**Kick-off: lower limb rehabilitation bed robot**

A university rehabilitation group and its partner clinics want one bed that takes a patient from lying to sitting to standing, and moves both hips, knees and ankles under power in each posture. Today every change of posture means a transfer to another machine. The group will use it for supervised trials and service it itself. We build ten a year.

Needs:
- Patient up to 100 kg; hip to knee 400 to 450 mm, knee to ankle 370 to 420 mm; spacing of the hips adjustable by 100 mm.
- Hip from 5° back to 100° bent, knee 0 to 115°, ankle 40° down and 20° up, each at 80°/s or more for slow stepping.
- Patient's effort recorded at hips and knees.
- Trunk at least 75° upright; change of posture within one minute.
- Relief of any share of body weight, up to 1,000 N. With no relief, one foot may carry 1,000 N.
- Lying surface no higher than 850 mm, for transfer.
- Rolls through a 1,000 mm doorway; at most 320 kg empty. A therapist may step on the base beside the patient: 800 N.
- One 230 V, 10 A socket; rated power 2,000 W.
- Patient and therapist can both stop it. If the mains fail it must still lay the patient flat, and if the controls are dead, people must be able to do so by hand.
- Designed toward IEC 60601-1 and IEC 80601-2-78.
- Build cost about €45,000 each, with no more than €5,000 of tooling in all.

We have a general machine shop with welding, woodwork and assembly. Regular suppliers offer castings, mouldings, printed parts, cut and bent sheet, forgings, gears, upholstery, heat treatment, coating and circuit boards.

# The design

**What the three postures ask**

1. **Load cases.** I estimate 17 kg for a powered leg and 16 kg for the patient's leg in it. Stretched level, 33 kg × 9.81 × 0.44 m asks 142 N m of the hip. Standing on one foot puts 1,000 N on a sole. Tilting starts with about 125 kg of machine and 100 kg of patient, 0.4 m from the axis: 880 N m.

2. **The powered legs ride on the tilting frame.** A separate walking frame that docks to a bed would need its hips aligned again at each change, and would be a second machine to move. On the frame, legs, seat and backrest turn together.

**Low for transfer, high for stepping**

3. **Four posts rise on four columns.** At 85° the hip axis stands 914 mm above the floor. The longest leg measures 460 + 430 + 102 = 992 mm to the underside of its sole, and the deck lies at 138 mm, so the bed must rise 216 mm. Travel is 250 mm. The columns nest inside 100 mm square posts, which keeps the lying surface at 766 mm. A scissor lift or a single middle column would fill the space that the tilt actuator and electrics need.

4. **Two 3,500 N lift actuators.** At the mass limit, 320 + 100 kg less about 70 kg of base gives 3,430 N, against 7,000 N.

5. **A two-stage tilt actuator.** Its pins are 599 mm apart lying and 1,115 mm upright. A single-stage screw with 516 mm of stroke cannot close to 599 mm once its ends and gearbox are added. Lying, it pushes on a 438 mm arm: 6,000 N × 0.438 m = 2,630 N m. Upright it pulls, and two gas springs pull with it. The tilt pins are 25 mm across and run in bronze bushes.

**Keeping two sets of joints in line**

6. **Each leg moves square to the backrest.** For transfer the hip axis lies 66 mm below the pad surface. A patient's hip lies roughly 95 mm above it, so the leg must rise about 160 mm; the slide gives 180 mm. Its Tr12 × 2 screw holds without power.

7. **Width and length are set by hand.** They change once per patient, so motors there would spend money for nothing. A knob and screw move each hip 60 mm. Thigh and shank telescope in 10 mm steps, locked by sprung pins.

8. **The calf pad is only 160 mm wide.** Shoes must swing past it. The sole plate's inner edge runs 103 mm from the middle and the pad ends at 80 mm.

**Torque without width**

9. **The hip motor lies 232 mm below its axis.** A 140 mm motor in line behind the reducer would make the machine 2 × (366 + 10 + 140) = 1,032 mm wide, too wide for the door. A 20:40 belt and a 100:1 strain wave reducer give 200:1. The motor's 1.27 N m × 200 × 0.66 makes 168 N m, and its 3,000 rpm becomes 90°/s. The reducer is rated 178 N m. A 20:36 belt would make only 151 N m, short of the 153 N m that a stronger ankle will ask of the hip.

10. **Knee and ankle motors are flat and drive 160:1 reducers directly.** The knee lifts about 14 kg × 9.81 × 0.35 m = 48 N m, against 67 N m rated. The ankle has 52 N m rated and 120 N m peak. All six joints have spring brakes.

11. **The links are aluminium 6061-T6.** The hip has little torque to spare, and steel weighs nearly three times as much. The shank bar is 15.7 mm thick. One-foot standing bends it by 1,000 N × 96 mm; over 1,970 mm³ where it leaves its sleeve, 48 mm wide, that is 49 MPa. A push on the ball of the foot adds 20 MPa edgewise; the alloy yields at about 240 MPa.

12. **Effort is measured in the load path.** Flange torque sensors join reducer and link at hip and knee, and load cells carry the cuffs. Motor current would hide small efforts under reducer friction.

**Carrying body weight at any tilt**

13. **The upper backrest slides and carries the harness.** A rope hoist would need a gantry that follows the tilt. The screw lifts 1,000 N plus about 150 N of backrest: 1,150 × 2 / (2π × 0.3) = 1.2 N m, from a 1.5 N m gear motor. A load cell behind the nut measures the relief. The stainless harness posts are 25 × 3 mm tube: 500 N × 117 mm / 1,022 mm³ = 57 MPa.

**A frame for ten machines a year**

14. **The pedestal is welded S235; base and tilting frame are screwed, mostly from aluminium.** The posts and beams need many joints in little room, which suits welding, and 6061-T6 would lose much of its strength beside a weld. Shims 6 mm thick, each faced to its gap, keep weld distortion out of the lift guides. The base has 10 mm side plates, dowelled to steel cross beams. Castings would spend the tooling budget on ten sets.

15. **Six castors rated 200 kg.** At 420 kg in all, three of them would carry 140 kg each, or 167 kg with the therapist's 800 N on the base.

**Power, cables and stopping**

16. **Knee and ankle drives sit behind their motors.** One 7 mm cable then carries power and data down the leg. It and most cables to the frame pass clamps beside the tilt axis; those that go on to the legs hang in loops long enough for the slides.

17. **Four stop buttons, two at the hips and two on the armrests,** drop both contactors through a safety relay. A battery supplies the actuators and, through a converter, the leg drives. With the controls dead, a key releases the leg brakes and a hand crank winds the tilt down.

**Making**
- Plates: laser-cut, then drilled in jigs. Bearing seats, slots and guides are milled.
- Bars and tubes: sawn and drilled, so most shapes stay plain rectangles.
- Covers and decks: cut and bent sheet.
- Joint caps, hip covers and foot shells: printed PA12, which needs no mould.
- Pins, bushes and motor adapters: turned; mating diameters of an adapter in one chucking.
- Pads: routed plywood and foam under a stretched cover.
- Bought: reducers, motors, sensors, actuators, guides, castors, supplies, harness and cuffs.

**Assembly and service**
1. Weld the plugs into the cross beams. Square the base, ream its dowel holes through and keep the pieces as a set; coat.
2. Build the base with columns, guides and lift actuators.
3. Lower the pedestal over the columns, fit the shims, pin the actuators.
4. Wire tray and rear panel from above. The hood carries no unit or cable, so with the bed upright it comes off for service.
5. Build the tilting frame on a bench, hoist it in, fit the tilt pins, and pin the tilt actuator and gas springs to it.
6. Slide each finished leg onto its width rods, then add the armrests.
7. Connect cables, close covers, hang the harness, test every stop.

**Check against the brief**
- Patient of 100 kg: met; the lift needs 3,430 of 7,000 N, the tilt 880 of 2,630 N m, and the seat, loaded in the middle of its pad, 981 N × 0.176 m = 173 of 380 N m.
- 1,000 N on one foot: narrowly missed at the ankle. The shoe's middle lies 94 mm inside the reducer's bearing, which makes 94 N m against 91 allowed, and on the ball of the foot the ankle needs 1,000 × 0.12 = 120 N m, all of its peak torque. With 50 N of relief in the harness both stay within their ratings, but the brief asks for this load with none. The ankle must take the next larger reducer, the size used at the knee, and a motor and drive with more peak torque; at 107 mm across the reducer is wider than the whole 104 mm ankle housing, which must grow too. With the knee's parts this adds at least 1.3 kg, 0.89 m down the longest leg: 11 N m of the hip's 26 N m of reserve.
- Hip torque: 142 of 168 N m rated; met by calculation. The stronger ankle raises it to 153 N m, which leaves 15 N m: too little to trust to estimated masses, so this sum must be redone with the new ankle's drawn parts and a weighed leg before release. Reducer ratings must be checked against data sheets before ordering.
- Leg lengths: met, 390 to 460 and 360 to 430 mm. Hip spacing: met, 120 mm.
- Joint ranges: met; hip -10 to 110°, knee 0 to 130°, ankle 45° down and 25° up. Speeds: 90, 114 and 130°/s by calculation.
- Effort at hips and knees: met by the sensors.
- Upright angle: met, 85°. Change of posture: 85 / 2 = 43 s if axes move together; to be tested, since the 24 V supply limits how many can.
- Weight relief: the screw drive meets it by calculation; the clamps that keep the harness rail from turning are to be tested. Still to be worked out is the rail where a clamp's M5 screw crosses it: there 500 N bends it over 67 mm and twists it over 117 mm.
- Lying surface: met, 766 mm.
- Doorway: met, 900 mm with the hips set narrow, 920 mm if a castor pedal points outward.
- Mass: estimated 240 to 275 kg, to be weighed; either would pass.
- Therapist's 800 N: about 63 MPa estimated in the side deck, and 800 N × 716 mm / (4 × 1,800 mm³) = 80 MPa in a bar under the front deck; to be tested.
- Power: to be tested. The supplies give 1,500 + 500 = 2,000 W; at 90% efficiency, full output would draw 2,220 W, or 9.7 A before power factor, so normal use must stay below it. The controller must still be programmed to cap the output of both supplies together at 2,000 × 0.9 = 1,800 W, and lower if the test finds over 2,000 W at the socket; this may slow moves of many axes at once.
- Stop buttons: met. Laying flat on battery: to be tested. By hand: missed from sitting, since the crank lowers the trunk but the seat has no crank and stays folded. The seat and calf actuators must take the same crank as the tilt; how it reaches them under the pads is to be worked out.
- Standards: to be tested.
- Cost and tooling: not costed. Laser-cut plate, stock bar, printed covers, hand settings and catalogue drives serve it, but the parts list and tooling must be priced before release.

**Open points**

The model that follows doesn't have these yet:
- Stronger ankle: holds up release.
- Unfolding the seat by hand: holds up release.

design.py (build123d, millimetres) builds the pieces and their assembly, and ends with product, the parts list, where each made piece names the folder of its shop programs. Part 1 of 6:

FILE: design.py
"""Multi-posture lower limb rehabilitation bed, lying. x runs from the tilt axis toward the head;"u" is a distance from the middle plane."""
import math
from collections import defaultdict, namedtuple
from contextlib import contextmanager
from functools import cache

from build123d import *


# ---- Base
BASE_FRONT, BASE_REAR, BASE_U, BASE_Z = -310, 890, 380, 100
RAIL_T, RAIL_TOP, RAIL_NOSE, RAIL_TAIL, RAIL_KNEE = 10, 178, 140, 128, 195
INNER_U = BASE_U - RAIL_T
POST_X = (338, 748)
BEAM_W, BEAM_H, BEAM_WALL, TUBE_R = 100, 75, 5, 8
BEAM_TOP = BASE_Z + BEAM_H
PLUG_T, PLUG_PLAY, PLUG_BEVEL = 12, 0.4, 3
PLUG_SCREWS_Z, PLUG_DOWELS = 133, 35  # height of the middle of a plug's four large screws, and its dowels from that middle
BAR_W, BAR_T = 80, 20
BAR_SCREWS, BAR_DOWELS = 15, 31  # from the middle of a castor bar
CASTOR_X, CASTOR_U, CASTOR_HOLES = (-266, 434, 846), 320, (28, 29)
WHEEL_D, WHEEL_W, CASTOR_TRAIL, CASTOR_RIVETS = 63, 30, 48, ((82, -28), (-14, -68))
DECK_T, DECK_Z, RAMP_X, SIDE_DECK_Z, SIDE_DECK_U = 4, 138, 190, 155, 196
LEDGER_T, LEDGER_H, DECK_BARS_X = 12, 30, (-97, 172)
END_LEDGER, END_LEDGER_U, END_SCREWS = (20, 150, 20), 281, (60, 45)  # its screws into the beam and from the side deck
DECK_SCREWS_X, SIDE_SCREWS_X = (-200, 5, 108), (404, 543, 682)
SPARE_HOLES = [(x, z, 4) for x in (-152, -115, -78) for z in (123, 141)] + [(264, 115, 7), (257, 140, 7), (828, 134, 7), (880, 119, 6)]
BEAM_HOLES, SIDE_DECK_HOLES, SPARE_D = ((32, 258), (38, 266), (38, 328), (32, 338)), ((130, 281), (122, 299)), 4
COLUMN_W, COLUMN_T, COLUMN_H, COLUMN_U = 70, 40, 433, 172
COLUMN_RAILS = {"Column rail": (290, 40, 10), "Column tie": (243, 25, 7)}  # height, width, screws from its middle
COLUMN_RAIL_U, COLUMN_RAIL_T = 165, 10

# ---- Profile rails: rail width and height, height over the carriage, carriage width, length and holes, hole pitch, screw, depth of its counterbore, length
Guide = namedtuple("Guide", "w h over block_w block_l holes pitch screw sink length")
LIFT_GUIDE = Guide(42, 15, 27, 62, 72, (46, 32), 60, 4, 5.3, 430)  # WER27 and WEH27CA
BACK_GUIDE = Guide(20, 17.5, 30, 44, 77, (32, 36), 60, 5, 8.5, 660)  # HGR20 and HGH20CA
BOX_GUIDE = Guide(23, 22, 40, 48, 105, (35, 50), 60, 6, 9, 340)  # HGR25 and HGH25HA

# ---- Pedestal
POST, POST_WALL, POST_U, POST_FOOT, POST_TOP = 100, 4, 205, 177, 615
BAY = (POST_X[0] + POST / 2, POST_X[1] - POST / 2)
GAP_U = POST_U - POST
POST_PLATE, POST_PLATE_Z, POST_CAP_T = (76, 182, 5), 267, 3
POST_OPENING, POST_SLOT = 56, (16, 312)  # the slot's width and end
CARRIAGE_Z = (216, 315)
SHIM, SHIM_T, SHIM_PLAY = (60, 44), POST_U - COLUMN_U - LIFT_GUIDE.over, 1  # each is faced to its own gap
SIDE_BEAM, SIDE_BEAM_U, BEAM_SKIN = 60, 165, 4
SHELF_Z, SHELF_T, SHELF_FRONT = 190, 15, 236
TOP_TUBE, TOP_TUBE_Z = (40, 60), 505
PANEL_U, PANEL_T, PANEL_FOOT, PANEL_SCREWS_Z = 190, 2, 168, (190, 348, 499)
STRIP_W, STRIP_T = 20, 8
REAR_X, REAR_T, REAR_SCREWS = POST_X[1] + POST / 2, 3, (60, 14)
TRAY_Z, TRAY_T, TRAY_U, TRAY_FLANGE = 139, 2, 102, 24
HOOD_EAVE, HOOD_RIDGE, HOOD_END, TRAY_SIDE_END = (390, 276), 720, 776, 715
HOOD_LIP, HOOD_CLEAT, CLEAT_X, CLEAT_SCREWS = 12, (10, 300, 10), 570, (110, 135)  # the cleats' screws from the sides and from the hood
HOOD_WAY, HOOD_PITCH, TILT_WAY_Y, SIDE_WAY = (-60, 245.5), 7.5, -4, (530, 300)  # cable ways
HOOD_GROMMET, TRAY_GROMMET, GROMMET_WALL = (72, 20, 4), (14, 14, 7), 2  # bore and its corner
PIVOT, PIVOT_R, PIVOT_D, BUSH_D = (0, 578), 37, 25, 32
CHEEK_U, CHEEK_T, CHEEK_CHIN, CHEEK_ROOT = 197, 8, (102, 432), 385
LIFT_X, LIFT_U, LIFT_TRAVEL, LIFT_HEAD = 426, 135, 250, (68, 50, 12)
LIFT_HEAD_Z = POST_TOP - SIDE_BEAM - LIFT_HEAD[2]
LEVER_AT, LEVER_ELBOW, LEVER_TIP, ROLLER_D, LEVER_SWING = (490, 580), (160, -24), (178, 15), 44, 36

# ---- Pinned ends: every eye is 20 wide and takes a 12 pin
PIN_D, PIN_PLAY, EYE_W, EYE_R, EAR_T, EAR_U, PIN_RISE = 12, 0.08, 20, 14, 8, 11, 28
CLEVIS_BASE, CLEVIS_HOLES = (60, 70, 10), (20, 27)
CLIP_D, CLIP_T, CLIP_GROOVE, PIN_END = 9, 1.1, 1.2, 4  # DIN 6799

# ---- Actuators: closed length, stroke, end of the tube, tube, rod, motor, place of the motor
Ram = namedtuple("Ram", "closed stroke end tube rod motor beside")
LIFT_RAM = Ram(367, LIFT_TRAVEL, 335, 44, 28, 50, (-56, 0))  # it hangs behind the side panel
TILT_RAM = Ram(596, 350, 490, 52, 38, 58, (0, 58))
SEAT_RAM = Ram(258, 140, 228, 38, 22, 38, (-39, 0))
CALF_RAM = Ram(264, 40, 205, 30, 16, 30, (-31, 0))  # both ends of its stroke lie short of the linkage's dead centres
GAS_RAM = Ram(500, 290, 365, 22, 10, 0, (0, 0))
GEAR_CASE, SOCKET_D, SOCKET_DEPTH = (28, 62), 10, 4
CRANK_HEX, CRANK, CRANK_AT = 8, (110, 70, 50), (120, 460)  # the tilt's hand crank: shank, throw and handle; where it is kept
TILT_STAGE_END, TILT_ROD_D, TILT_ROD_RATIO = 560, 24, 0.5
TILT_FOOT, TILT_EYE_X = (270, SHELF_Z + SHELF_T + PIN_RISE), 750
GAS_U, GAS_EYE_X, GAS_FOOT = 70, 232, (REAR_X - TOP_TUBE[0] - PIN_RISE, TOP_TUBE_Z)

# ---- Tilting frame and backrest
FRAME_U, FRAME_T, FRAME_Z, FRAME_TOP, FRAME_END = 180, 12, 620, 733, 781
FRAME_IN = FRAME_U - FRAME_T
FRAME_BARS = {"Pivot bar": (65, 585), "Spring bar": (236, FRAME_Z), "Middle bar": (560, FRAME_Z), "Tilt bar": (741, FRAME_Z)}
STRAP_W, STRAP_T, FRAME_STRAPS_X, BACK_STRAPS_X, PAD_SCREW_U = 40, 8, (345, 607), (870, 1150), 90
GUIDE_Z, GUIDE_END, BACK_BLOCKS_X = 693, 1078, (607, 722)
WINDOW_PLATE, WINDOW, CARRIAGE_PLATE = (116, 60, 6), 46, (47, 78, 4)
BACK_U, BACK_T, BACK_Z, BACK_LOW_TOP = FRAME_IN - BACK_GUIDE.over, 10, 644, 718
BACK_START, BACK_STEP, BACK_TAPER, BACK_END, BACK_TRAVEL = 402, 655, 1200, 1232, 150
RAIL_STOP, HOME_STOP_Z = (14, 22, 16), 715
HEAD_D, HEAD_WALL, HEAD_Z, HEAD_U, HEAD_TOP, HEAD_BEND = 25, 3, 688, 200, 840, 50
EYE_WIRE, EYE_Z, EYE_SPAN, EYE_REACH, EYE_BEND = 6, 805, 32, 44, 9
HOOK_L, HOOK_R, HOOK_WIRE, HOOK_THROAT = 66, 11, 6, 5.4
BUCKLE, BUCKLES_X, BUCKLE_U = (34, 12, 3), (733, 772), 140
COVER_T, FRAME_COVER_X, BACK_COVER_X = 3, (264, 717), (800, 1198)

# ---- Pads: first x, last x, half width
PAD_T, BOARD_T, SKIN_T, PAD_R, PAD_EDGE = 33, 12, 1, 25, 8
PAD_TOP = FRAME_TOP + PAD_T
PADS = {"Head": (647, 1232, 185), "Back": (254, 640, 185), "Leg": (-98, 222, 130), "Calf": (-440, -104, 80)}  # the shanks swing past the calf pad on both sides

# ---- Seat and calf rest
SEAT_HINGE, KNUCKLE_R, CRANK_PIN, SEAT_ANCHOR = (238, 754), 11, (302, 684), (570, 708)
CALF_HINGE, CALF_PIN, CALF_ANCHOR = (-85, 713), (-330, 708), (-40, 619)
PAD_PLATE, CALF_SCREW_U, SPINE_H, OUTER_U, OUTER_T = (300, 15, 5), 52, 30, 26, 10  # a plate: length, inset from its pad's sides, thickness
SPINE_TOP = FRAME_TOP - PAD_PLATE[2]

# ---- Lead screw drive, three alike; Tr12 x 2 rises 3.3 degrees and holds its load without belt or brake; heights run from the face of its end plate
SCREW_D, SCREW_LEAD, SCREW_L, NUT_Z, NUT_D, NUT_CIRCLE, NUT_PLATE_T = 12, 2, 320, 103, 20, 29, 12
END_T, BELT_CENTRES, SUPPORT_PILOT, GEARHEAD_PILOT, JOURNAL_D, SMALL_PULLEY_D = 10, 39, 24, 18, 8, 22
GEAR_MOTOR, GEARHEAD_CIRCLE, MOTOR_SETTING = (36, 98), 28, 2
JOURNAL_END, SLIDE_BELT_W, BELT_COVER = 33, 9, (108, 46, 28)
SUPPORT_AT = (713, 680)
SUPPORT_CELL = (68, 18, 56, 42)  # between the support's nut and the backrest: diameter, thickness, bolt circle of the ring, hub
GUARD_X, GUARD_U, GUARD_FLANGE, GUARD_SCREWS = (614, 812), 126, 18, (-50, 50)  # it floors the gap that opens between the back pads
SAFETY_EDGE = (4, 320, 14)

# ---- Side box, yoke and armrest
BOX_X, BOX_W, BOX_Z, BOX_U, BOX_BACK_T, BOX_WALL = 489, 188, (345, 724), (200, 262), 10, 5
BOX_RAIL_X, BOX_SCREW, DEPTH_TRAVEL = 64, (BOX_X - 20, 230), 180
BOX_SLOT = (445, 362, 618, 10)
DEPTH_STOPS_X, BOX_DOWELS = (BOX_X + 45, BOX_X + 41), 27
LEG_WAY, BOX_WAY, HIP_WAY = (350, 655), (BOX_X + 20, 670), (275, 515)  # cable ways
GROMMET = (38, 30, 24)
SADDLE_Z, SADDLE_H, SADDLE_W, SADDLE_T, SADDLE_RIB = 464, 130, 176, 10, (13, 6)
SADDLE_U = BOX_U[0] + BOX_BACK_T + BOX_GUIDE.over
YOKE_U, YOKE_T = SADDLE_U + SADDLE_T + SADDLE_RIB[1], 20
BLOCK_X, BLOCK_U, TONGUE_X = (387, 458), (YOKE_U + YOKE_T, 420), 408
ROD_X, ROD_Z, ROD_D, ROD_SEAT, ROD_L, ROD_BUSH = 428, 45, 25, 23, 140, (30, 60)
THRUST_D, THRUST_T = 24, 4  # AXK 1024 with its washers
WIDTH_TRAVEL, WIDTH_POST, WIDTH_THREAD, WIDTH_NUT = 60, (20, 134), 10, 20
WIDTH_NECK, WIDTH_SPIGOT = (YOKE_T + 7, YOKE_T + 13 + WIDTH_TRAVEL), 18
WIDTH_STOP_U, WIDTH_STOP_L = 10, 16
WIDTH_STOP_SEAT = WIDTH_POST[0] / 2 - 1.8 + WIDTH_STOP_L
KNUCKLE = (3, 20, 6)
CLAMP_X, CLAMP_U = (460, 520, BOX_X + 92), (318, 366)
COTTER_D, COTTER_L, COTTER_X, LEVER_STUD = 22, 24, 21, 40  # the wedge that takes up the armrest's play
LEVER_FLANGE, FLANGE_SCREWS = (22, 38, 2), 15
ARM_AT, ARM_D, ARM_WALL, ARM_FOOT, ARM_Z, ARM_BEND, ARM_TIP, ARM_TRAVEL = (484, 338), 30, 3, 206, 666, 60, 663, 180
GRIP_D, GRIP_END, TIP_D, ARM_BUTTON_X, BUTTON_THREAD = 44, 604, 38, 640, 12
ARM_INDEX_Z, ARM_HEIGHTS, ARM_RAISED = 424, (0, 90, 150, 180), 150  # raised so far, it also locks turned either way

# ---- Sprung index plungers: thread and its length, nose, pin and its reach from the seat
Plunger = namedtuple("Plunger", "thread grip nose pin reach")
LINK_PLUNGER, ARM_PLUNGER = Plunger(12, 8, 4, 6, 18.5), Plunger(16, 18, 2, 8, 27)
PLUNGER_STROKE, PLUNGER_COLLAR, INDEX_PLAY = 7, 2.2, 0.2

# ---- Legs
HIP, DROOP = (327, 700), 10
HIP_R, HIP_FOOT, HIP_CORNER, HIP_FLARE = 82, 393, 70, 418
HIP_PLATE_U, HIP_PLATE_T, HIP_COVER_H, HIP_CAP, SHELL = 351, 15, 49, (130, 94, 25), 3
HIP_MOTOR, HIP_PULLEYS, HIP_BELT_U, HIP_BELT_W = (335, 468), (62.5, 30.7), 398, 9  # HTD 5M, 40 and 20 teeth
MOTOR_PLATE, MOTOR_RISER, MOTOR_SCREWS, BELT_SETTING = (70, 104, 6), (14, 15), (27, 42), 4
HIP_COVER_TURN = 43  # it lies across the printer's chamber
STOP_BUTTON = (287, 567)
HIP_PILLARS = [(HIP[0] - 75, HIP[1]), (HIP[0] + 75, HIP[1]), (HIP[0], HIP[1] + 75), (HIP[0], 600), (HIP[0], 534), (HIP[0], 400)]
PILLAR_BORE = 4.8  # ISO 273 coarse for M4, as the printed cover's length strays
HIP_RANGE, KNEE_RANGE, ANKLE_RANGE = (0, 120), (0, 130), (-45, 25)

# Strain wave units, CSG-2UH: pilot, flange, output face to flange, flange thickness, boss; circle, size and number of the screws of case and output; output's pilot, input bore, O-ring, end screw of the input
Gear = namedtuple("Gear", "pilot flange neck t boss circle screw count out_circle out_screw out_count centre bore ring end_screw")
HIP_GEAR = Gear(113, 138, 22, 7, 3, 125, 6, 12, 55, 10, 8, 26, 14, 100, 6)
KNEE_GEAR = Gear(86, 107, 26, 10, 6, 96, 5, 8, 42, 8, 8, 20, 10, 60, 5)
ANKLE_GEAR = Gear(72, 93, 23, 10, 5, 82, 5, 8, 32, 6, 8, 14, 8, 44, 4)
CUP_FLOOR, HUB_GAP, SHAFT_SHORT = 18, 0.5, 1  # a wave generator reaches from the cup's floor to just under the flange's back; its shaft ends short of it

# Torque sensors: diameter, thickness, bolt circle of the outer ring, diameter of the hub, the hub's dowel and its radius
Sensor = namedtuple("Sensor", "d t circle hub dowel dowel_at")
HIP_SENSOR, KNEE_SENSOR = Sensor(110, 16, 92, 76, 5, 33), Sensor(86, 14, 74, 59, 4, 26)
RELIEF, WEB, SENSOR_GRIP = 1, (2, 4), 5  # hub and ring each stand clear of the other's flange; width and depth of the grooves beside the gauged web
PILOT_H, PILOT_PLAY, LEAD_IN, ANKLE_DOWEL, DOWEL_DEPTH = 4, 0.04, 0.5, 24, 6
RING_DOWEL, DOWEL_SLOT = 5, 7  # the ring's two dowels; the link plate takes one in a hole, the other in a radial slot of this length

# Links: length as set and its limits, hub radius, sleeve length and width, bar width, thickness and length, channel floor, knob, screw rows, cuff, thread of the rows, screws at the hub
Link = namedtuple("Link", "length limits hub sleeve width bar_w bar_t bar_l floor knob rows cuff row_screw roots")
THIGH = Link(440, (390, 460), 80, 318, 95, 68, 18, 348, 6, 131, range(118, 309, 38), 280, 4, (20, 66))
SHANK = Link(390, (360, 430), 63, 262, 68, 48, 16, 352, 7, 94, range(127, 252, 31), 158, 3, (8, 56))
LINK_PLATE_T, SLIDE_PLAY, KNOB_D = 8, 0.15, 52  # the play lies on each of the bar's four faces, and leaves room for the coats
GROOVE, INDEX_PITCH, TICK = (9.6, 4.5), 10, (12, 1, 0.3)

# Joint heads: disc, screw circle, adapter height, spigot, motor and its length, pilot and circle, cap root, top and height, stop circle, cable way; diameter, height and screw circle of brake and drive
Head = namedtuple("Head", "disc circle height spigot motor motor_l pilot motor_circle cap stop way brake drive")
KNEE_HEAD = Head(126, 117, 22, 104, 90, 33, 26, 44, (122, 104, 60), 112, 46, (56, 14, 46), (88, 12, 78))
ANKLE_HEAD = Head(104, ANKLE_GEAR.circle, 22, 72, 60, 38, 16, 30, (100, 82, 60), 94, 22, (46, 12, 37), (64, 12, 55))
HIP_STOP, HIP_STOP_ANGLE, SPIGOT_H, STOP_GROOVE = 148, 142, 8, 5
STOP_LUG, LUG_SCREWS, HIP_BLOCK_H = (28, 14, 8), 7, 14  # the hip's two steel lugs, under which its lower stop block passes
STOP_SEAT, PILOT_SEAT = 5.97, 13.97  # reamed for the pressed stop pins and the foot's pilot pin
STOP_PIN, STOP_BLOCK, STOP_NOSE, STOP_SCREWS = 6, (40, 10, 6, 21), (2, 8), (14, 4)  # the block: length, inside and outside of the pin, height
SEAL_DEPTH, SCALE_H = 1.55, 6  # groove of a 2 mm O-ring; encoder ring
FOOT_T, SOLE_DROP, SOLE_T, SOLE_SPAN, SOLE_W, INSTEP = 20, 92, 10, (-48, 94), 146, 42
SOLE_SCREWS, SOLE_PITCH, SOLE_ROWS = 6, 22, 4  # in two staggered rows
SHOE_SPAN, SHOE_W, SHOE_H, SHOE_FLOOR, SHOE_GAP = (-100, 176), 120, 32, 8, 1
CELL, CELL_PAD, CELL_SCREWS, CELL_ROWS = (114, 34, 36), (34, 1.5), (31, 49), 11  # single-point load cell, and the pad at each end
CELL_BASE, BASE_SCREWS, BASE_ROWS, BASE_TAIL = (14, 62, 12), (22, 40, 58), 6.5, (86, 22, 76)  # the block under its fixed end; end, width and screw of its tail
CUFF_PLATE, CUFF_TONGUE, CUFF_W, CUFF_T, BUCKLE_SCREWS = (125, 12), 56, 70, 4, (46, 4)
CUFF_U, CUFF_TRAVEL, CUFF_KNOBS, CUFF_ARM = 190, 80, (22, 50), (48, 12, 14)  # parked beside the pads; slid in, a cuff meets the line from the patient's hip to the foot
THIGH_CUFF, SHANK_CUFF = 85, (106, 130)  # inside: radius of the thigh's shell, width and height round the calf
THIGH_STRAP = [(-57, 70), (-57, 24, 16), (-10, 8, 24), (14, -22, 20), (29, -28, 8), (29, -85, 24), (89, -85, 24), (89, 0)]
STRAP_END = [(46, -9), (96, -9, 30), (124, -56, 40), (92, -122, 30), (14, -112)]
CLIP_BORE, CLIP_AT, THIGH_CLIPS, HIP_CLIP, YOKE_CLIP_X = 10, (-11, 6.5), (24, 130), (266, 596), 462  # cable clips

# ---- Electrics: cases on the tray and their terminals, cases on the rear panel and their sockets, interface board
CASES = {"Servo supply": (284, 41, 135, 2), "Logic supply": (230, 41, 127, 7), "Backup converter": (110, 50, 45, 2), "Fuse block": (44, 44, 50, 4), "Actuator controller": (120, 56, 90, 7), "Contactor": (70, 44, 62, 6),
         "Terminal rail": (130, 44, 50, 13), "Brake resistor": (130, 40, 22, 1)}
TRAY_UNITS = [("Logic supply", 543, 30), ("Backup converter", 457, -22), ("Fuse block", 539, -22), ("Actuator controller", 626, -22), ("Contactor", 440, -76), ("Contactor", 516, -76), ("Terminal rail", 622, -76)]
TERMINAL_PITCH, TERMINAL_DEPTH, RESISTOR_AT, RESISTOR_SCREWS, SUPPLY_SCREWS = 9, 8, (570, 322), (0, 36), (125, 50)
BATTERY, BATTERY_AT, BATTERY_WAY = (110, 140, 36), (611, 335), (600, 310)  # it hangs outside the warm housing, with its socket over a grommet
FAN, FAN_AT, FAN_HOLES, GUARD_T = (80, 25, 76), (643, 351), 71.5, 2  # frame, depth and bore
INTAKE_Z, INTAKE_SLOT = 229, (54, 5)
BOOKS = {"Servo drive": (21, 100, 70, 4), "Slide drive": (21, 100, 50, 4), "Safety relay": (23, 100, 90, 5), "Controller": (58, 80, 70, 4)}
PANEL_UNITS = [(piece, 24 * k - 84, 390) for k, piece in enumerate(["Servo drive"] * 2 + ["Slide drive"] * 3 + ["Safety relay"])] + [("Controller", -68, 272)]
BOARD_PLUGS = {"supply": (14, 38), "controller": (27, -14), "relay": (4, 0), "right hip": (-18, 28.5), "right armrest": (-18, 9.5), "left hip": (-18, -9.5), "left armrest": (-18, -28.5)}
EARTH_X, EARTH_Y, LUG_T, PANEL_EARTH = 745, {"mains": 75, "to panel": 45, "to base": -15, "to frame": -45}, 0.8, (20, 216)
INLET_AT, HOST_AT, HAND_SOCKET_AT, RESET_AT, VENTS_AT = (75, 258), (80, 311), (80, 346), (80, 382), (-28, 461)
KEYS_AT = {"brake release": (80, 418), "on and off": (80, 454)}
HAND_CONTROL, HAND_CONTROL_Z, COIL = (140, 50, 20), 500, (16, 7, 22)  # radius, pitch and turns of its coiled lead
WAYS, WAY_PITCH, WAY_Z, CLAMP_T, CLAMP_SCREWS = 9, 8, 36, 10, (13, 25)  # cable clamps
SHELF_CLAMP, FRAME_CLAMP = (285, -67), (50, 73)
BOARD, BOARD_HOLES, BOARD_AT, BOARD_RISE = (70, 90, 1.6), (30, 40), (5, 272), 7

# ---- Screws: pitch, clearance hole, head diameter of ISO 4762 and ISO 7380, socket. Set screws, and all screws of the legs and slides, go in with thread locker
PITCH = {3: 0.5, 4: 0.7, 5: 0.8, 6: 1, 8: 1.25, 10: 1.5, 12: 1, 16: 1.5}
CLEARANCE = {3: 3.4, 4: 4.5, 5: 5.5, 6: 6.6, 8: 9, 10: 11}
CAP_HEAD = {3: 5.5, 4: 7, 5: 8.5, 6: 10, 8: 13, 10: 16}
BUTTON_HEAD = {3: 5.7, 4: 7.6, 5: 9.5, 6: 10.5, 8: 14}
SOCKET = {3: 2, 4: 2.5, 5: 3, 6: 4, 8: 5, 10: 6.4}
WASHER = {4: (4.3, 12, 1.6), 5: (5.3, 15, 2), 6: (6.4, 17, 3)}  # DIN 7349
TAPPED = {"Lift carriage": 6, "Backrest carriage": 6, "Depth carriage": 8, "Hip gear output": 15, "Knee gear output": 12, "Ankle gear output": 9}  # depth of the blind threads, as sold
CLINCH = (5.4, 0.9, 7.9, 2)  # self-clinching nut M4: shank and its length, body and its height
EARTH_NUT = (8, 4.7)  # ISO 4032 M5
DOWEL_ROOM = 2  # under a dowel in a blind hole
EDGE_BREAK = 0.3  # on cut edges that a hand meets: chamfered on large pieces, tumbled on the others
LEAST_FLOOR = 0.8  # under the point of a blind tapped hole; with less it is drilled through
SUNK_HEAD = 2.24  # ISO 10642, times the thread
STANDARDS = {"Cap": "ISO4762", "Button": "ISO7380", "Sunk": "ISO10642", "Set": "ISO4026"}

X, Y, Z = Vector(1, 0, 0), Vector(0, 1, 0), Vector(0, 0, 1)
SIDES = {-1: "left", 1: "right"}
CUT = Mode.SUBTRACT


# ======================================================================== Features

def block(x0, x1, y0, y1, z0, z1, mode=Mode.ADD):
    with Locations(((x0 + x1) / 2, (y0 + y1) / 2, (z0 + z1) / 2)):
        Box(abs(x1 - x0), abs(y1 - y0), abs(z1 - z0), mode=mode)


def boss(start, way, d, length, mode=Mode.ADD):
    with Locations(Plane(start, z_dir=way)):
        Cylinder(d / 2, length, align=(Align.CENTER, Align.CENTER, Align.MIN), mode=mode)


def spun(profile, mode=Mode.ADD):
    """Revolves (radius, height) corners about Z."""
    with BuildSketch(Plane.XZ) as section:
        contour(profile)
    revolve(section.sketch, Axis.Z, mode=mode)


def contour(corners, mode=Mode.ADD):
    """A polygon in the open sketch; a third number rounds that corner."""
    points = [c[:2] for c in corners]
    turning = sum(a[0] * b[1] - a[1] * b[0] for a, b in zip(points, points[1:] + points[:1]))
    face = Face(Wire.make_polygon(points if turning > 0 else points[::-1]))
    for corner in corners:
        if len(corner) > 2:
            face = face.fillet_2d(corner[2], [face.vertices().sort_by_distance((*corner[:2], 0))[0]])
    add(face, mode=mode)


def disc(at, d, mode=Mode.ADD):
    with Locations(tuple(at)):
        Circle(d / 2, mode=mode)


def tangent(centre, r, point, turn):
    """Where a line from point touches the circle; turn picks the side."""
    dx, dz = point[0] - centre[0], point[1] - centre[1]
    return polar(r, math.degrees(math.atan2(dz, dx) + turn * math.acos(r / math.hypot(dx, dz))), centre)


def polar(r, angle, centre=(0, 0)):
    return centre[0] + r * math.cos(math.radians(angle)), centre[1] + r * math.sin(math.radians(angle))


def ring(circle, count, start=0):
    return [polar(circle / 2, start + 360 * k / count) for k in range(count)]


def corners(a, b):
    return [(i * a, k * b) for i in (-1, 1) for k in (-1, 1)]


def arc_slot(centre, circle, start, end, width, mode=Mode.ADD):
    SlotArc(Edge.make_circle(circle / 2, Plane((*centre, 0)), start, end), width, mode=mode)


def folded(line, t, width):
    """Sheet of thickness t along a line of (x, z) corners, which is its middle; the inside bend radius is t."""
    def edge(side):
        normals = [Vector(a[1] - b[1], b[0] - a[0]).normalized() for a, b in zip(line, line[1:])]
        out = [tuple(Vector(*line[0]) + normals[0] * side * t / 2)[:2]]
        for point, a, b in zip(line[1:], normals, normals[1:]):
            moved = Vector(*point) + (a + b) * (side * t / 2 / (1 + a.dot(b)))
            out.append((moved.X, moved.Y, t if a.cross(b).Z * side > 0 else 2 * t))
        return out + [tuple(Vector(*line[-1]) + normals[-1] * side * t / 2)[:2]]
    with BuildSketch(Plane.XZ) as section:
        contour(edge(1) + edge(-1)[::-1])
    extrude(section.sketch, width / 2, both=True)


def box_tube(plane, w, h, wall, r, length):
    with BuildSketch(plane) as section:
        RectangleRounded(w, h, r)
        RectangleRounded(w - 2 * wall, h - 2 * wall, r - wall, mode=CUT)
    extrude(section.sketch, length)


def lead_in(part, d, y):
    """Chamfers the mouths of the seats of diameter d in the face at y."""
    chamfer([edge for edge in part.edges().filter_by(GeomType.CIRCLE) if abs(edge.radius - d / 2) < 0.01 and abs(edge.arc_center.Y - y) < 0.01], LEAD_IN)


def flat_shaft(d, z0, z1, mode=Mode.ADD, play=0):
    """A shaft or bore along Z with a flat 1 deep toward +X."""
    with BuildSketch(Plane.XY.offset(z0)) as section:
        Circle(d / 2 + play)
        with Locations((d - 1 + play, 0)):
            Rectangle(d, d, mode=CUT)
    extrude(section.sketch, z1 - z0, mode=mode)


def tap_depths(d, engaged, piece=None):
    """Full thread and drilled depth of a blind tapped hole."""
    thread = TAPPED.get(piece, math.ceil(2 * (engaged + 1.6 * PITCH[d])) / 2)
    return thread, thread + math.ceil(2 * 1.6 * PITCH[d]) / 2


@cache
def hole_tool(profile):
    with BuildPart() as tool:
        spun([(0, profile[0][1]), *profile] + [(0, profile[-1][1])] * (profile[-1][0] > 0))
    return tool.part.solid()


def screw_holes(part, piece):
    """Sinks the clearance holes, counterbores, tapped and reamed holes that the screws and dowels of the layout ask of this piece."""
    tools, body = [], part.part.solids()[0]
    for hole in HOLES[piece].values():
        r, core = hole.d / 2, (hole.d - PITCH[hole.d]) / 2
        if hole.kind == "Tap":
            thread, drilled = tap_depths(hole.d, hole.depth, piece)
            tip = drilled + 0.6 * core
            blind = piece in TAPPED or all(body.is_inside(hole.at + hole.way * z) for z in (hole.depth, tip + LEAST_FLOOR))
            profile = [(r, -1), (r, thread)] + [(core, thread), (core, drilled), (0, tip)] * (piece not in TAPPED) if blind else [(r, -1), (r, tip + 1)]
        elif hole.kind == "Dowel":
            tip = hole.depth + DOWEL_ROOM + 0.6 * r
            blind = all(body.is_inside(hole.at + hole.way * z) for z in (hole.depth + 0.1, tip + 1))
            profile = [(r, -1), (r, hole.depth + DOWEL_ROOM), (0, tip)] if blind else [(r, -1), (r, tip + 1)]
        elif hole.kind == "Sunk":
            head, free = SUNK_HEAD * r + 0.1, CLEARANCE[hole.d] / 2
            profile = [(head + 0.5, -0.5), (free, head - free), (free, hole.depth)]
        else:
            head, free = (CAP_HEAD if hole.kind == "Cap" else BUTTON_HEAD)[hole.d] / 2 + 0.5, CLEARANCE[hole.d] / 2
            profile = ([(head, -hole.room), (head, 0), (free, 0)] if hole.room else [(free, -0.5)]) + [(free, hole.depth)]
        tools.append(hole_tool(tuple(profile)).moved(Plane(hole.at, z_dir=hole.way).location))
    if tools:
        add(tools, mode=CUT)
    return part.part


# ======================================================================== Base

def make_base_rail():
    with BuildPart() as part:
        with BuildSketch(Plane.XZ):
            contour([(BASE_FRONT, BASE_Z, 3), (BASE_REAR, BASE_Z, 3), (BASE_REAR, RAIL_TAIL, 10), (REAR_X, RAIL_TOP, 20), (BAY[1] - 2, RAIL_TOP, 3),
                     (BAY[1] - 2, SIDE_DECK_Z, 3), (BAY[0] + 2, SIDE_DECK_Z, 3), (BAY[0] + 2, RAIL_TOP, 3), (RAIL_KNEE, RAIL_TOP, 200), (BASE_FRONT, RAIL_NOSE, 8)])
            for x, z, d in SPARE_HOLES:
                disc((x, z), d, CUT)
        extrude(amount=RAIL_T / 2, both=True)
        return screw_holes(part, "Base rail")


def make_cross_beam():
    with BuildPart() as part:
        box_tube(Plane.XZ.offset(-INNER_U), BEAM_W, BEAM_H, BEAM_WALL, TUBE_R, 2 * INNER_U)
        for x, y in [point for hole in BEAM_HOLES for point in corners(*hole)]:
            boss((x, y, BEAM_H / 2), -Z, SPARE_D, BEAM_WALL + 1, CUT)
        return screw_holes(part, "Cross beam")


def make_beam_plug():  # TIG welded into the beam's end all round its bevel and dressed flush, then drilled and tapped
    with BuildPart() as part:
        with BuildSketch(Plane.XZ):
            RectangleRounded(BEAM_W - 2 * BEAM_WALL - 2 * PLUG_PLAY, BEAM_H - 2 * BEAM_WALL - PLUG_PLAY, 5)
        extrude(amount=PLUG_T / 2, both=True)
        chamfer(part.faces().sort_by(Axis.Y)[-1].edges(), PLUG_BEVEL)
        return screw_holes(part, "Beam plug")


def flat_bar(piece, w, length, t):
    with BuildPart() as part:
        block(-w / 2, w / 2, -length / 2, length / 2, 0, t)
        return screw_holes(part, piece)


def make_castor_bar():
    return flat_bar("Castor bar", BAR_W, 2 * INNER_U, BAR_T)


def make_lift_bar():
    return flat_bar("Lift bar", BAR_W, 2 * INNER_U, BAR_T)


def make_deck_ledger():
    with BuildPart() as part:
        block(CASTOR_X[0] + BAR_W / 2 + 2, RAMP_X - 4, -LEDGER_T / 2, LEDGER_T / 2, DECK_Z - DECK_T - LEDGER_H, DECK_Z - DECK_T)
        return screw_holes(part, "Deck ledger")


def make_deck_bar():
    return flat_bar("Deck bar", LEDGER_T, 2 * (INNER_U - LEDGER_T), LEDGER_H)


def make_end_ledger():
    return flat_bar("End ledger", *END_LEDGER)


def make_side_ledger():
    with BuildPart() as part:
        block(BAY[0] + 4, BAY[1] - 4, -LEDGER_T / 2, LEDGER_T / 2, SIDE_DECK_Z - DECK_T - LEDGER_H, SIDE_DECK_Z - DECK_T)
        return screw_holes(part, "Side ledger")


DECK_LINE = [(BASE_FRONT + DECK_T / 2, BASE_Z + 1), (BASE_FRONT + DECK_T / 2, DECK_Z - DECK_T / 2), (RAMP_X, DECK_Z - DECK_T / 2), (POST_X[0] - BEAM_W / 2 - 2, BEAM_TOP - 3)]
SIDE_DECK_LINE = [(DECK_T / 2, -31), (DECK_T / 2, -DECK_T / 2), (INNER_U - SIDE_DECK_U - 0.5, -DECK_T / 2)]
TAIL_LINE = [(REAR_X + 2, BEAM_TOP - 3), (BASE_REAR - DECK_T / 2, RAIL_TAIL - 2), (BASE_REAR - DECK_T / 2, BASE_Z + 1)]


def make_deck():
    with BuildPart() as part:
        folded(DECK_LINE, DECK_T, 2 * INNER_U - 1)
        return screw_holes(part, "Deck")


def make_side_deck():
    with BuildPart() as part:
        folded(SIDE_DECK_LINE, DECK_T, BAY[1] - BAY[0] - 4)
        for x, u in SIDE_DECK_HOLES:
            for s in SIDES:
                boss((u - SIDE_DECK_U, s * x, 0), -Z, SPARE_D, DECK_T, CUT)
        return screw_holes(part, "Side deck")


def make_tail_cover():
    with BuildPart() as part:
        folded(TAIL_LINE, DECK_T, 2 * INNER_U - 1)
        return screw_holes(part, "Tail cover")


def make_column():
    with BuildPart() as part:
        block(-COLUMN_W / 2, COLUMN_W / 2, -COLUMN_T, 0, 0, COLUMN_H)
        return screw_holes(part, "Column")


def column_rail(piece):
    with BuildPart() as part:
        Box(POST_X[1] - POST_X[0] - COLUMN_W, COLUMN_RAIL_T, COLUMN_RAILS[piece][1])
        return screw_holes(part, piece)


def make_column_rail():
    return column_rail("Column rail")


def make_column_tie():
    return column_rail("Column tie")


def make_castor_plate():
    with BuildPart() as part:
        with BuildSketch():
            RectangleRounded(76, 76, 8)
        extrude(amount=-4)
        spun([(0, -4), (27, -4), (27, -11), (8, -11), (8, -18), (13, -18), (13, -21), (0, -21)])  # ball race and king pin
        return screw_holes(part, "Castor plate")


def make_castor_fork():
    axle = (CASTOR_TRAIL, WHEEL_D / 2 - BASE_Z)
    with BuildPart() as part:
        spun([(8.1, -11.1), (26, -11.1), (26, -17.9), (8.1, -17.9)])
        with BuildSketch(Plane.XZ.offset(17)) as cheek:
            contour([(-24, -17), (-20, -36), (-2, -42), (4, -58), (-42, -58), (-42, -74), (-8, -88, 10), (24, -72), (axle[0] - 4, -79, 4), (axle[0] + 12, -74, 6), (axle[0] + 8, -46, 12), (72, -38, 10), (86, -54), (92, -28), (92, -17)])
        extrude(amount=3)
        mirror(about=Plane.XZ)
        block(20, 92, -20, 20, -20, -17)
        with BuildSketch(Plane.XZ):  # brake pedal
            contour([(90, -17), (130, -19), (136, -14), (139, -17), (128, -32), (90, -26)])
            contour([(-42, -58), (-30, -60), (-30, -78), (-42, -74)])
        extrude(amount=19, both=True)
        boss((axle[0], -23, axle[1]), Y, 10, 46)
        for s in SIDES:
            boss((axle[0], s * 20, axle[1]), Y * s, 18, 2)
            for x, z in CASTOR_RIVETS:
                boss((x, s * 20, z), Y * s, 8, 1.5)
    return part.part


def make_castor_wheel():
    with BuildPart() as part:
        r, w = WHEEL_D / 2 - 6, WHEEL_W / 2
        spun([(5.05, -w - 1.5), (10, -w - 1.5), (12, -w + 4), (r - 4, -w + 4), (r - 3, -w), (r, -w), (r, w), (r - 3, w), (r - 4, w - 4), (12, w - 4), (10, w + 1.5), (5.05, w + 1.5)])
    return part.part


def make_castor_tyre():
    with BuildPart() as part:
        r, w = WHEEL_D / 2, WHEEL_W / 2
        spun([(r - 6, -w), (r, -w, 4), (r, w, 4), (r - 6, w)])
    return part.part


def rail_section(guide, play=0):
    w, h = guide.w / 2 + play, guide.h + play
    half = [(w, 0), (w, h - 10), (w - 2, h - 8), (w - 2, h - 6), (w, h - 4), (w, h)]
    contour(half + [(-x, y) for x, y in half[::-1]])


def guide_rail(piece, guide):
    with BuildPart() as part:
        with BuildSketch():
            rail_section(guide)
        extrude(amount=guide.length / 2, both=True)
        return screw_holes(part, piece)


def guide_carriage(piece, guide):
    with BuildPart() as part:
        block(-guide.block_w / 2, guide.block_w / 2, 4, guide.over, 10 - guide.block_l / 2, guide.block_l / 2 - 10)
        block(0.5 - guide.block_w / 2, guide.block_w / 2 - 0.5, 4, guide.over - 2, -guide.block_l / 2, guide.block_l / 2)  # end seals
        with BuildSketch():
            rail_section(guide, 0.04)
        extrude(amount=guide.block_l, both=True, mode=CUT)
        return screw_holes(part, piece)


def make_lift_rail():
    return guide_rail("Lift rail", LIFT_GUIDE)


def make_lift_carriage():
    return guide_carriage("Lift carriage", LIFT_GUIDE)


def make_backrest_rail():
    return guide_rail("Backrest rail", BACK_GUIDE)


def make_backrest_carriage():
    return guide_carriage("Backrest carriage", BACK_GUIDE)


def make_depth_rail():
    return guide_rail("Depth rail", BOX_GUIDE)


def make_depth_carriage():
    return guide_carriage("Depth carriage", BOX_GUIDE)


# ======================================================================== Pedestal

POST_SLOT_Y = COLUMN_RAIL_U - POST_U + POST / 2


def post(piece, hand):
    with BuildPart() as part:
        box_tube(Plane.XY, POST, POST, POST_WALL, TUBE_R, POST_TOP - POST_FOOT)
        with BuildSketch(Plane.XZ.offset(-POST / 2)):  # windows for the shims
            with Locations(*[(0, z - POST_FOOT) for z in CARRIAGE_Z]):
                RectangleRounded(*(v + 2 * SHIM_PLAY for v in SHIM), 5)
        extrude(amount=POST_WALL, mode=CUT)
        with BuildSketch(Plane.YZ.offset(POST / 2)):  # slot for the column rails
            with Locations((POST_SLOT_Y, 0)):
                SlotCenterToCenter(2 * (POST_SLOT[1] - POST_FOOT), POST_SLOT[0], rotation=90)
        extrude(amount=-POST_WALL, mode=CUT)
        if hand < 0:
            mirror(about=Plane.YZ, mode=Mode.REPLACE)
        return screw_holes(part, piece)


def make_post():
    return post("Post", 1)


def make_mirrored_post():
    return post("Mirrored post", -1)


def make_post_cap():
    with BuildPart() as part:
        with BuildSketch():
            RectangleRounded(POST - 2 * POST_WALL, POST - 2 * POST_WALL, TUBE_R - POST_WALL)
            RectangleRounded(POST_OPENING, POST_OPENING, 3, mode=CUT)
        extrude(amount=POST_CAP_T)
    return part.part


def side_plate(piece, w, h, t, r=2):
    with BuildPart() as part:
        with BuildSketch(Plane.XZ):
            RectangleRounded(w, h, r)
        extrude(amount=t / 2, both=True)
        return screw_holes(part, piece)


def make_post_plate():
    return side_plate("Post plate", *POST_PLATE, 3)


def make_carriage_shim():
    return side_plate("Carriage shim", *SHIM, SHIM_T, 4)


def make_lift_head():
    return flat_bar("Lift head", *LIFT_HEAD)


def make_side_beam():
    with BuildPart() as part:
        box_tube(Plane.YZ, SIDE_BEAM, SIDE_BEAM, BEAM_SKIN, 2 * BEAM_SKIN, BAY[1] - BAY[0])
        boss((40, 0, -SIDE_BEAM / 2), Z, 4, BEAM_SKIN, CUT)  # vent
        return screw_holes(part, "Side beam")


def make_top_tube():
    with BuildPart() as part:
        box_tube(Plane.XZ.offset(-GAP_U), *TOP_TUBE, BEAM_SKIN, 2 * BEAM_SKIN, 2 * GAP_U)
        boss((0, 0, -TOP_TUBE[1] / 2), Z, 4, BEAM_SKIN, CUT)  # vent
        return screw_holes(part, "Top tube")


def make_shelf():
    return flat_bar("Shelf", BAY[0] + 2 - SHELF_FRONT, 2 * GAP_U, SHELF_T)


def make_tie_bar():
    return flat_bar("Tie bar", POST + 2, 2 * GAP_U, SHELF_T)


def make_cheek():
    front = POST_X[0] - POST / 2
    with BuildPart() as part:
        with BuildSketch(Plane.XZ):
            contour([(front, POST_TOP), (PIVOT[0], POST_TOP), tangent(PIVOT, PIVOT_R, CHEEK_CHIN, -1), (*CHEEK_CHIN, 60), (front, CHEEK_ROOT)])
            disc(PIVOT, 2 * PIVOT_R)
            disc(PIVOT, PIVOT_D, CUT)
            for at in ((148, 530), (96, 450), (30, 522), (180, 603), (268, 603), (268, 405)):  # for cable ties
                disc(at, 4, CUT)
        extrude(amount=CHEEK_T / 2, both=True)
        return screw_holes(part, "Cheek")


def make_lug():
    with BuildPart() as part:
        with BuildSketch(Plane.XZ):
            contour([(-22, 0), (22, 0), tangent((0, PIN_RISE), EYE_R, (22, 0), 1), tangent((0, PIN_RISE), EYE_R, (-22, 0), -1)])
            disc((0, PIN_RISE), 2 * EYE_R)
            disc((0, PIN_RISE), PIN_D + 0.2, CUT)
        extrude(amount=EAR_T / 2, both=True)
    return part.part


def make_panel_strip():
    with BuildPart() as part:
        block(-STRIP_W / 2, STRIP_W / 2, -STRIP_T / 2, STRIP_T / 2, POST_FOOT, POST_TOP - SIDE_BEAM - 25)
        return screw_holes(part, "Panel strip")


def make_side_panel():
    return side_plate("Side panel", BAY[1] - BAY[0] - 2, POST_TOP - SIDE_BEAM - 1 - PANEL_FOOT, PANEL_T)


def make_rear_panel():
    with BuildPart() as part:
        with BuildSketch(Plane.YZ):
            contour([(-GAP_U - 6, POST_FOOT + 3, 3), (GAP_U + 6, POST_FOOT + 3, 3), (GAP_U + 6, TOP_TUBE_Z - 0.5, 3), (-GAP_U - 6, TOP_TUBE_Z - 0.5, 3)])
            with Locations(INLET_AT):
                RectangleRounded(29, 49, 1, mode=CUT)  # IEC 60320 C14 inlet
            for at in (HOST_AT, HAND_SOCKET_AT):
                disc(at, 24, CUT)  # D-size socket
            for at in (RESET_AT, *KEYS_AT.values()):
                disc(at, 22.4, CUT)  # IEC 60947-5-1, 22 mm
            with Locations(VENTS_AT), GridLocations(64, 8, 2, 2):
                SlotOverall(54, 3, mode=CUT)  # vents
        extrude(amount=REAR_T)
        return screw_holes(part, "Rear panel")


def make_rear_cover():
    with BuildPart() as part:
        with BuildSketch(Plane.YZ):
            contour([(-GAP_U - 6, TOP_TUBE_Z + 0.5, 3), (GAP_U + 6, TOP_TUBE_Z + 0.5, 3), (GAP_U + 6, POST_TOP - 2, 3), (-GAP_U - 6, POST_TOP - 2, 3)])
        extrude(amount=REAR_T)
        return screw_holes(part, "Rear cover")


TRAY_LINE = [(x, z + TRAY_T / 2) for x, z in ((BAY[0] + 6 - TRAY_FLANGE, SHELF_Z + SHELF_T), (BAY[0] + 6, SHELF_Z + SHELF_T), (BAY[0] + 6, TRAY_Z),
                                               (BAY[1] - 6, TRAY_Z), (BAY[1] - 6, SHELF_Z + SHELF_T), (BAY[1] - 6 + TRAY_FLANGE, SHELF_Z + SHELF_T))]


def make_tray():
    with BuildPart() as part:
        folded(TRAY_LINE, TRAY_T, 2 * TRAY_U)
        return screw_holes(part, "Tray")


HOOD_FOOT, HOOD_TOP = SHELF_Z + SHELF_T + 1.5 * TRAY_T, TOP_TUBE_Z - (TOP_TUBE[1] + TRAY_T) / 2
HOOD_SLOPE = math.atan2(HOOD_TOP - HOOD_EAVE[1], HOOD_RIDGE - HOOD_EAVE[0])
HOOD_NOSE = (HOOD_EAVE[0] - 3, HOOD_EAVE[1] - 3 * math.tan(HOOD_SLOPE))
HOOD_LINE = [(HOOD_NOSE[0], HOOD_NOSE[1] - HOOD_LIP), HOOD_NOSE, (HOOD_RIDGE, HOOD_TOP), (HOOD_END, HOOD_TOP)]
FRONT_LINE = [(TRAY_LINE[0][0], HOOD_FOOT), (HOOD_EAVE[0], HOOD_FOOT), (HOOD_EAVE[0], HOOD_EAVE[1] - 2.5)]


def under_hood(x):
    return x, HOOD_EAVE[1] + (x - HOOD_EAVE[0]) * math.tan(HOOD_SLOPE) - TRAY_T / 2 / math.cos(HOOD_SLOPE)


def grommet_outline(bore, grow, mode=Mode.ADD):
    w, h, r = bore
    if w == h:
        Circle(w / 2 + grow, mode=mode)
    else:
        RectangleRounded(w + 2 * grow, h + 2 * grow, r + grow, mode=mode)


def tray_side_outline(s):
    front, rear, ledge = HOOD_EAVE[0] + TRAY_T / 2, TRAY_LINE[3][0] + TRAY_T / 2, SHELF_Z + SHELF_T + TRAY_T
    contour([(front, TRAY_Z, 2), (rear, TRAY_Z, 2), (rear, ledge), (TRAY_SIDE_END, ledge, 2), (*under_hood(TRAY_SIDE_END), 2), (*under_hood(front), 3)])
    disc(SIDE_WAY, TRAY_GROMMET[0] + 2 * GROMMET_WALL, CUT)
    for spot in [spot for side, spots, _, _ in HUNG.values() if side == s for spot in spots]:
        disc(spot, CLINCH[0], CUT)


def make_tray_side():
    """The air comes in here."""
    with BuildPart() as part:
        with BuildSketch(Plane.XZ):
            tray_side_outline(-1)
            with Locations((sum(BAY) / 2, INTAKE_Z)), GridLocations(64, 9, 4, 7):
                SlotOverall(*INTAKE_SLOT, mode=CUT)
            disc(BATTERY_WAY, TRAY_GROMMET[0] + 2 * GROMMET_WALL, CUT)
        extrude(amount=TRAY_T / 2, both=True)
        return screw_holes(part, "Tray side")


def make_fan_side():
    """It spreads the servo supply's heat."""
    with BuildPart() as part:
        with BuildSketch(Plane.XZ):
            tray_side_outline(1)
            disc(FAN_AT, FAN[2], CUT)
        extrude(amount=TRAY_T / 2, both=True)
        return screw_holes(part, "Fan side")


def make_hood_cleat():
    return flat_bar("Hood cleat", *HOOD_CLEAT)


HOOD_WAYS = (HOOD_WAY, HOOD_GROMMET), ((TILT_WAY_Y, HOOD_WAY[1]), TRAY_GROMMET)


def make_hood():
    """The service lid: it carries no unit and no cable."""
    with BuildPart() as part:
        folded(HOOD_LINE, TRAY_T, 2 * (TRAY_U + TRAY_T))
        return screw_holes(part, "Hood")


def make_tray_front():
    with BuildPart() as part:
        folded(FRONT_LINE, TRAY_T, 2 * (TRAY_U + TRAY_T))
        with BuildSketch(Plane.YZ.offset(HOOD_EAVE[0])):
            for at, bore in HOOD_WAYS:
                with Locations(at):
                    grommet_outline(bore, GROMMET_WALL)
        extrude(amount=TRAY_T, both=True, mode=CUT)
        return screw_holes(part, "Tray front")

def sheet_grommet(bore):
    with BuildPart() as part:
        with BuildSketch():
            grommet_outline(bore, GROMMET_WALL + 2.5)
            grommet_outline(bore, 0, CUT)
        extrude(amount=TRAY_T / 2 + 1.5, both=True)
        with BuildSketch():
            grommet_outline(bore, GROMMET_WALL + 3)
            grommet_outline(bore, GROMMET_WALL, CUT)
        extrude(amount=TRAY_T / 2, both=True, mode=CUT)
    return part.part


def make_hood_grommet():
    return sheet_grommet(HOOD_GROMMET)


def make_tray_grommet():
    return sheet_grommet(TRAY_GROMMET)


def make_tilt_pin():
    r, reach = PIVOT_D / 2 - 0.02, CHEEK_U - FRAME_IN + 1
    with BuildPart() as part:
        spun([(0, -reach), (r - 1, -reach), (r, 1 - reach), (r, 0), (31, 0), (31, 7.5), (30.5, 8), (0, 8)])
        return screw_holes(part, "Tilt pin")


def make_tilt_bush():
    r, flange = BUSH_D / 2 + 0.035, CHEEK_U - CHEEK_T - FRAME_U - 0.3
    with BuildPart() as part:
        spun([(PIVOT_D / 2 + 0.04, -FRAME_T), (r - 0.5, -FRAME_T), (r, 1 - FRAME_T), (r, 0), (20, 0), (20, flange), (PIVOT_D / 2 + 0.5, flange), (PIVOT_D / 2 + 0.04, flange - 0.5)])
    return part.part


def make_pivot_cap():
    with BuildPart() as part:
        spun([(31.2, 0), (PIVOT_R, 0), (PIVOT_R, 17, 3), (0, 17), (0, 14), (31.2, 14)])
        return screw_holes(part, "Pivot cap")


def make_landing_hub():
    with BuildPart() as part:
        block(-36, 0, -18, 18, 0, 4)
        spun([(0, 0), (19, 0), (19, 14), (6.05, 14), (6.05, 10), (12, 10), (12, 3), (0, 3)])
        boss((0, 0, 3), Z, 24, 7, CUT)
        return screw_holes(part, "Landing hub")


def make_landing_lever():
    with BuildPart() as part:
        with BuildSketch(Plane.XY.offset(14.1)):
            for a, b in (((0, 0), LEVER_ELBOW), (LEVER_ELBOW, LEVER_TIP)):
                SlotCenterPoint(tuple((p + q) / 2 for p, q in zip(a, b)), b, 22)
        extrude(amount=8)
        spun([(0, 3.1), (11.9, 3.1), (11.9, 9.9), (6, 9.9), (6, 15), (0, 15)])
        boss((*LEVER_TIP, 22), Z, 10, 18)
        boss((*LEVER_TIP, 39), Z, 18, 3)
    return part.part


def make_landing_roller():
    with BuildPart() as part:
        spun([(5.05, 0), (ROLLER_D / 2, 0, 2), (ROLLER_D / 2, 16, 2), (5.05, 16)])
    return part.part


# ======================================================================== Electrics

def cased(piece):
    w, d, h, terminals = CASES[piece]
    with BuildPart() as part:
        block(-w / 2, w / 2, -d / 2, d / 2, 0, h)
        block(w / 2 - TERMINAL_PITCH * (terminals + 0.5), w / 2 - TERMINAL_PITCH / 2, -6, 6, h - TERMINAL_DEPTH, h, CUT)  # a row of terminals or keyed sockets
        return screw_holes(part, piece)


def make_servo_supply():
    return cased("Servo supply")


def make_logic_supply():
    return cased("Logic supply")


def make_battery():
    w, h, t = BATTERY
    with BuildPart() as part:
        block(-w / 2, w / 2, -h / 2, h / 2, 0, t)
        block(-w / 2 - 12, w / 2 + 12, -20, 20, 0, 4)  # lugs
        boss((BATTERY_WAY[0] - BATTERY_AT[0], BATTERY_WAY[1] - BATTERY_AT[1], 0), Z, 26, TERMINAL_DEPTH, CUT)  # keyed socket
        return screw_holes(part, "Battery")


def make_backup_converter():
    return cased("Backup converter")


def make_fuse_block():
    return cased("Fuse block")


def make_fan():
    size, depth, bore = FAN
    with BuildPart() as part:
        with BuildSketch():
            RectangleRounded(size, size, 4)
            Circle(bore / 2, mode=CUT)
        extrude(amount=depth + GUARD_T)
        with BuildSketch(Plane.XY.offset(depth)):  # finger guard
            for r in (31, 24):
                Circle(r)
                Circle(r - GUARD_T, mode=CUT)
            for turn in (0, 90):
                Rectangle(size - 1, GUARD_T, rotation=turn)
        extrude(amount=GUARD_T)
        boss((0, 0, 2), Z, 32, depth)
        return screw_holes(part, "Fan")


def make_terminal_rail():
    return cased("Terminal rail")


def make_actuator_controller():
    return cased("Actuator controller")


def make_contactor():
    return cased("Contactor")


def make_brake_resistor():
    return cased("Brake resistor")


def booked(piece):
    """A case that stands on its back, with a tab at each end."""
    w, h, depth, sockets = BOOKS[piece]
    with BuildPart() as part:
        block(-h / 2 - 10, h / 2 + 10, -w / 2, w / 2, 0, 2)
        block(-h / 2, h / 2, -w / 2, w / 2, 0, depth)
        with Locations((0, 0, depth + 3)), GridLocations(h / sockets, 0, sockets, 1):
            Box(16, 10, 6)  # keyed sockets
        return screw_holes(part, piece)


def make_servo_drive():
    return booked("Servo drive")


def make_slide_drive():
    return booked("Slide drive")


def make_controller():
    return booked("Controller")


def make_safety_relay():
    return booked("Safety relay")


def make_reset_button():
    with BuildPart() as part:
        spun([(0, -36), (10, -36), (10, -12), (11, -12), (11, 0), (14, 0), (14, 3), (10, 3), (10, 2), (0, 2)])
    return part.part


def make_key_switch():
    with BuildPart() as part:
        spun([(0, -36), (10, -36), (10, -12), (11, -12), (11, 0), (14, 0), (14, 3), (9, 6), (0, 6)])
        with BuildSketch(Plane.XZ):
            contour([(-4, 5), (4, 5), (4, 9), (10, 11, 2), (10, 24, 5), (-10, 24, 5), (-10, 11, 2), (-4, 9)])
        extrude(amount=1.2, both=True)
    return part.part


def make_hand_control():
    length, w, t = HAND_CONTROL
    with BuildPart() as part:
        with BuildSketch():
            RectangleRounded(length, w, 12)
        extrude(amount=t)
        fillet(part.faces().sort_by(Axis.Z)[-1].edges(), 4)
        with Locations((12, 0, t)), GridLocations(22, 20, 4, 2):
            Cylinder(7, 2)  # up and down for lift, tilt, seat and calf
    return part.part


def make_mains_inlet():
    with BuildPart() as part:
        block(-34, 34, -16, 16, 0, 3)
        block(-24, 24, -14, 14, -45, 0)
        block(-20, 4, -10, 10, -14, 3, CUT)
        for x, y in ((-15, -2), (-8, 3), (-1, -2)):
            block(x - 1, x + 1, y - 2, y + 2, -14, -2)
        block(9, 21, -9, 9, 3, 6)  # rocker
        return screw_holes(part, "Mains inlet")


def make_host_socket():
    with BuildPart() as part:
        with BuildSketch():
            RectangleRounded(31, 26, 3.5)
        extrude(amount=3)
        boss((0, 0, 0), -Z, 23.6, 30)
        block(-7, 7, -6, 6, -12, 3, CUT)  # RJ45
        return screw_holes(part, "Host socket")
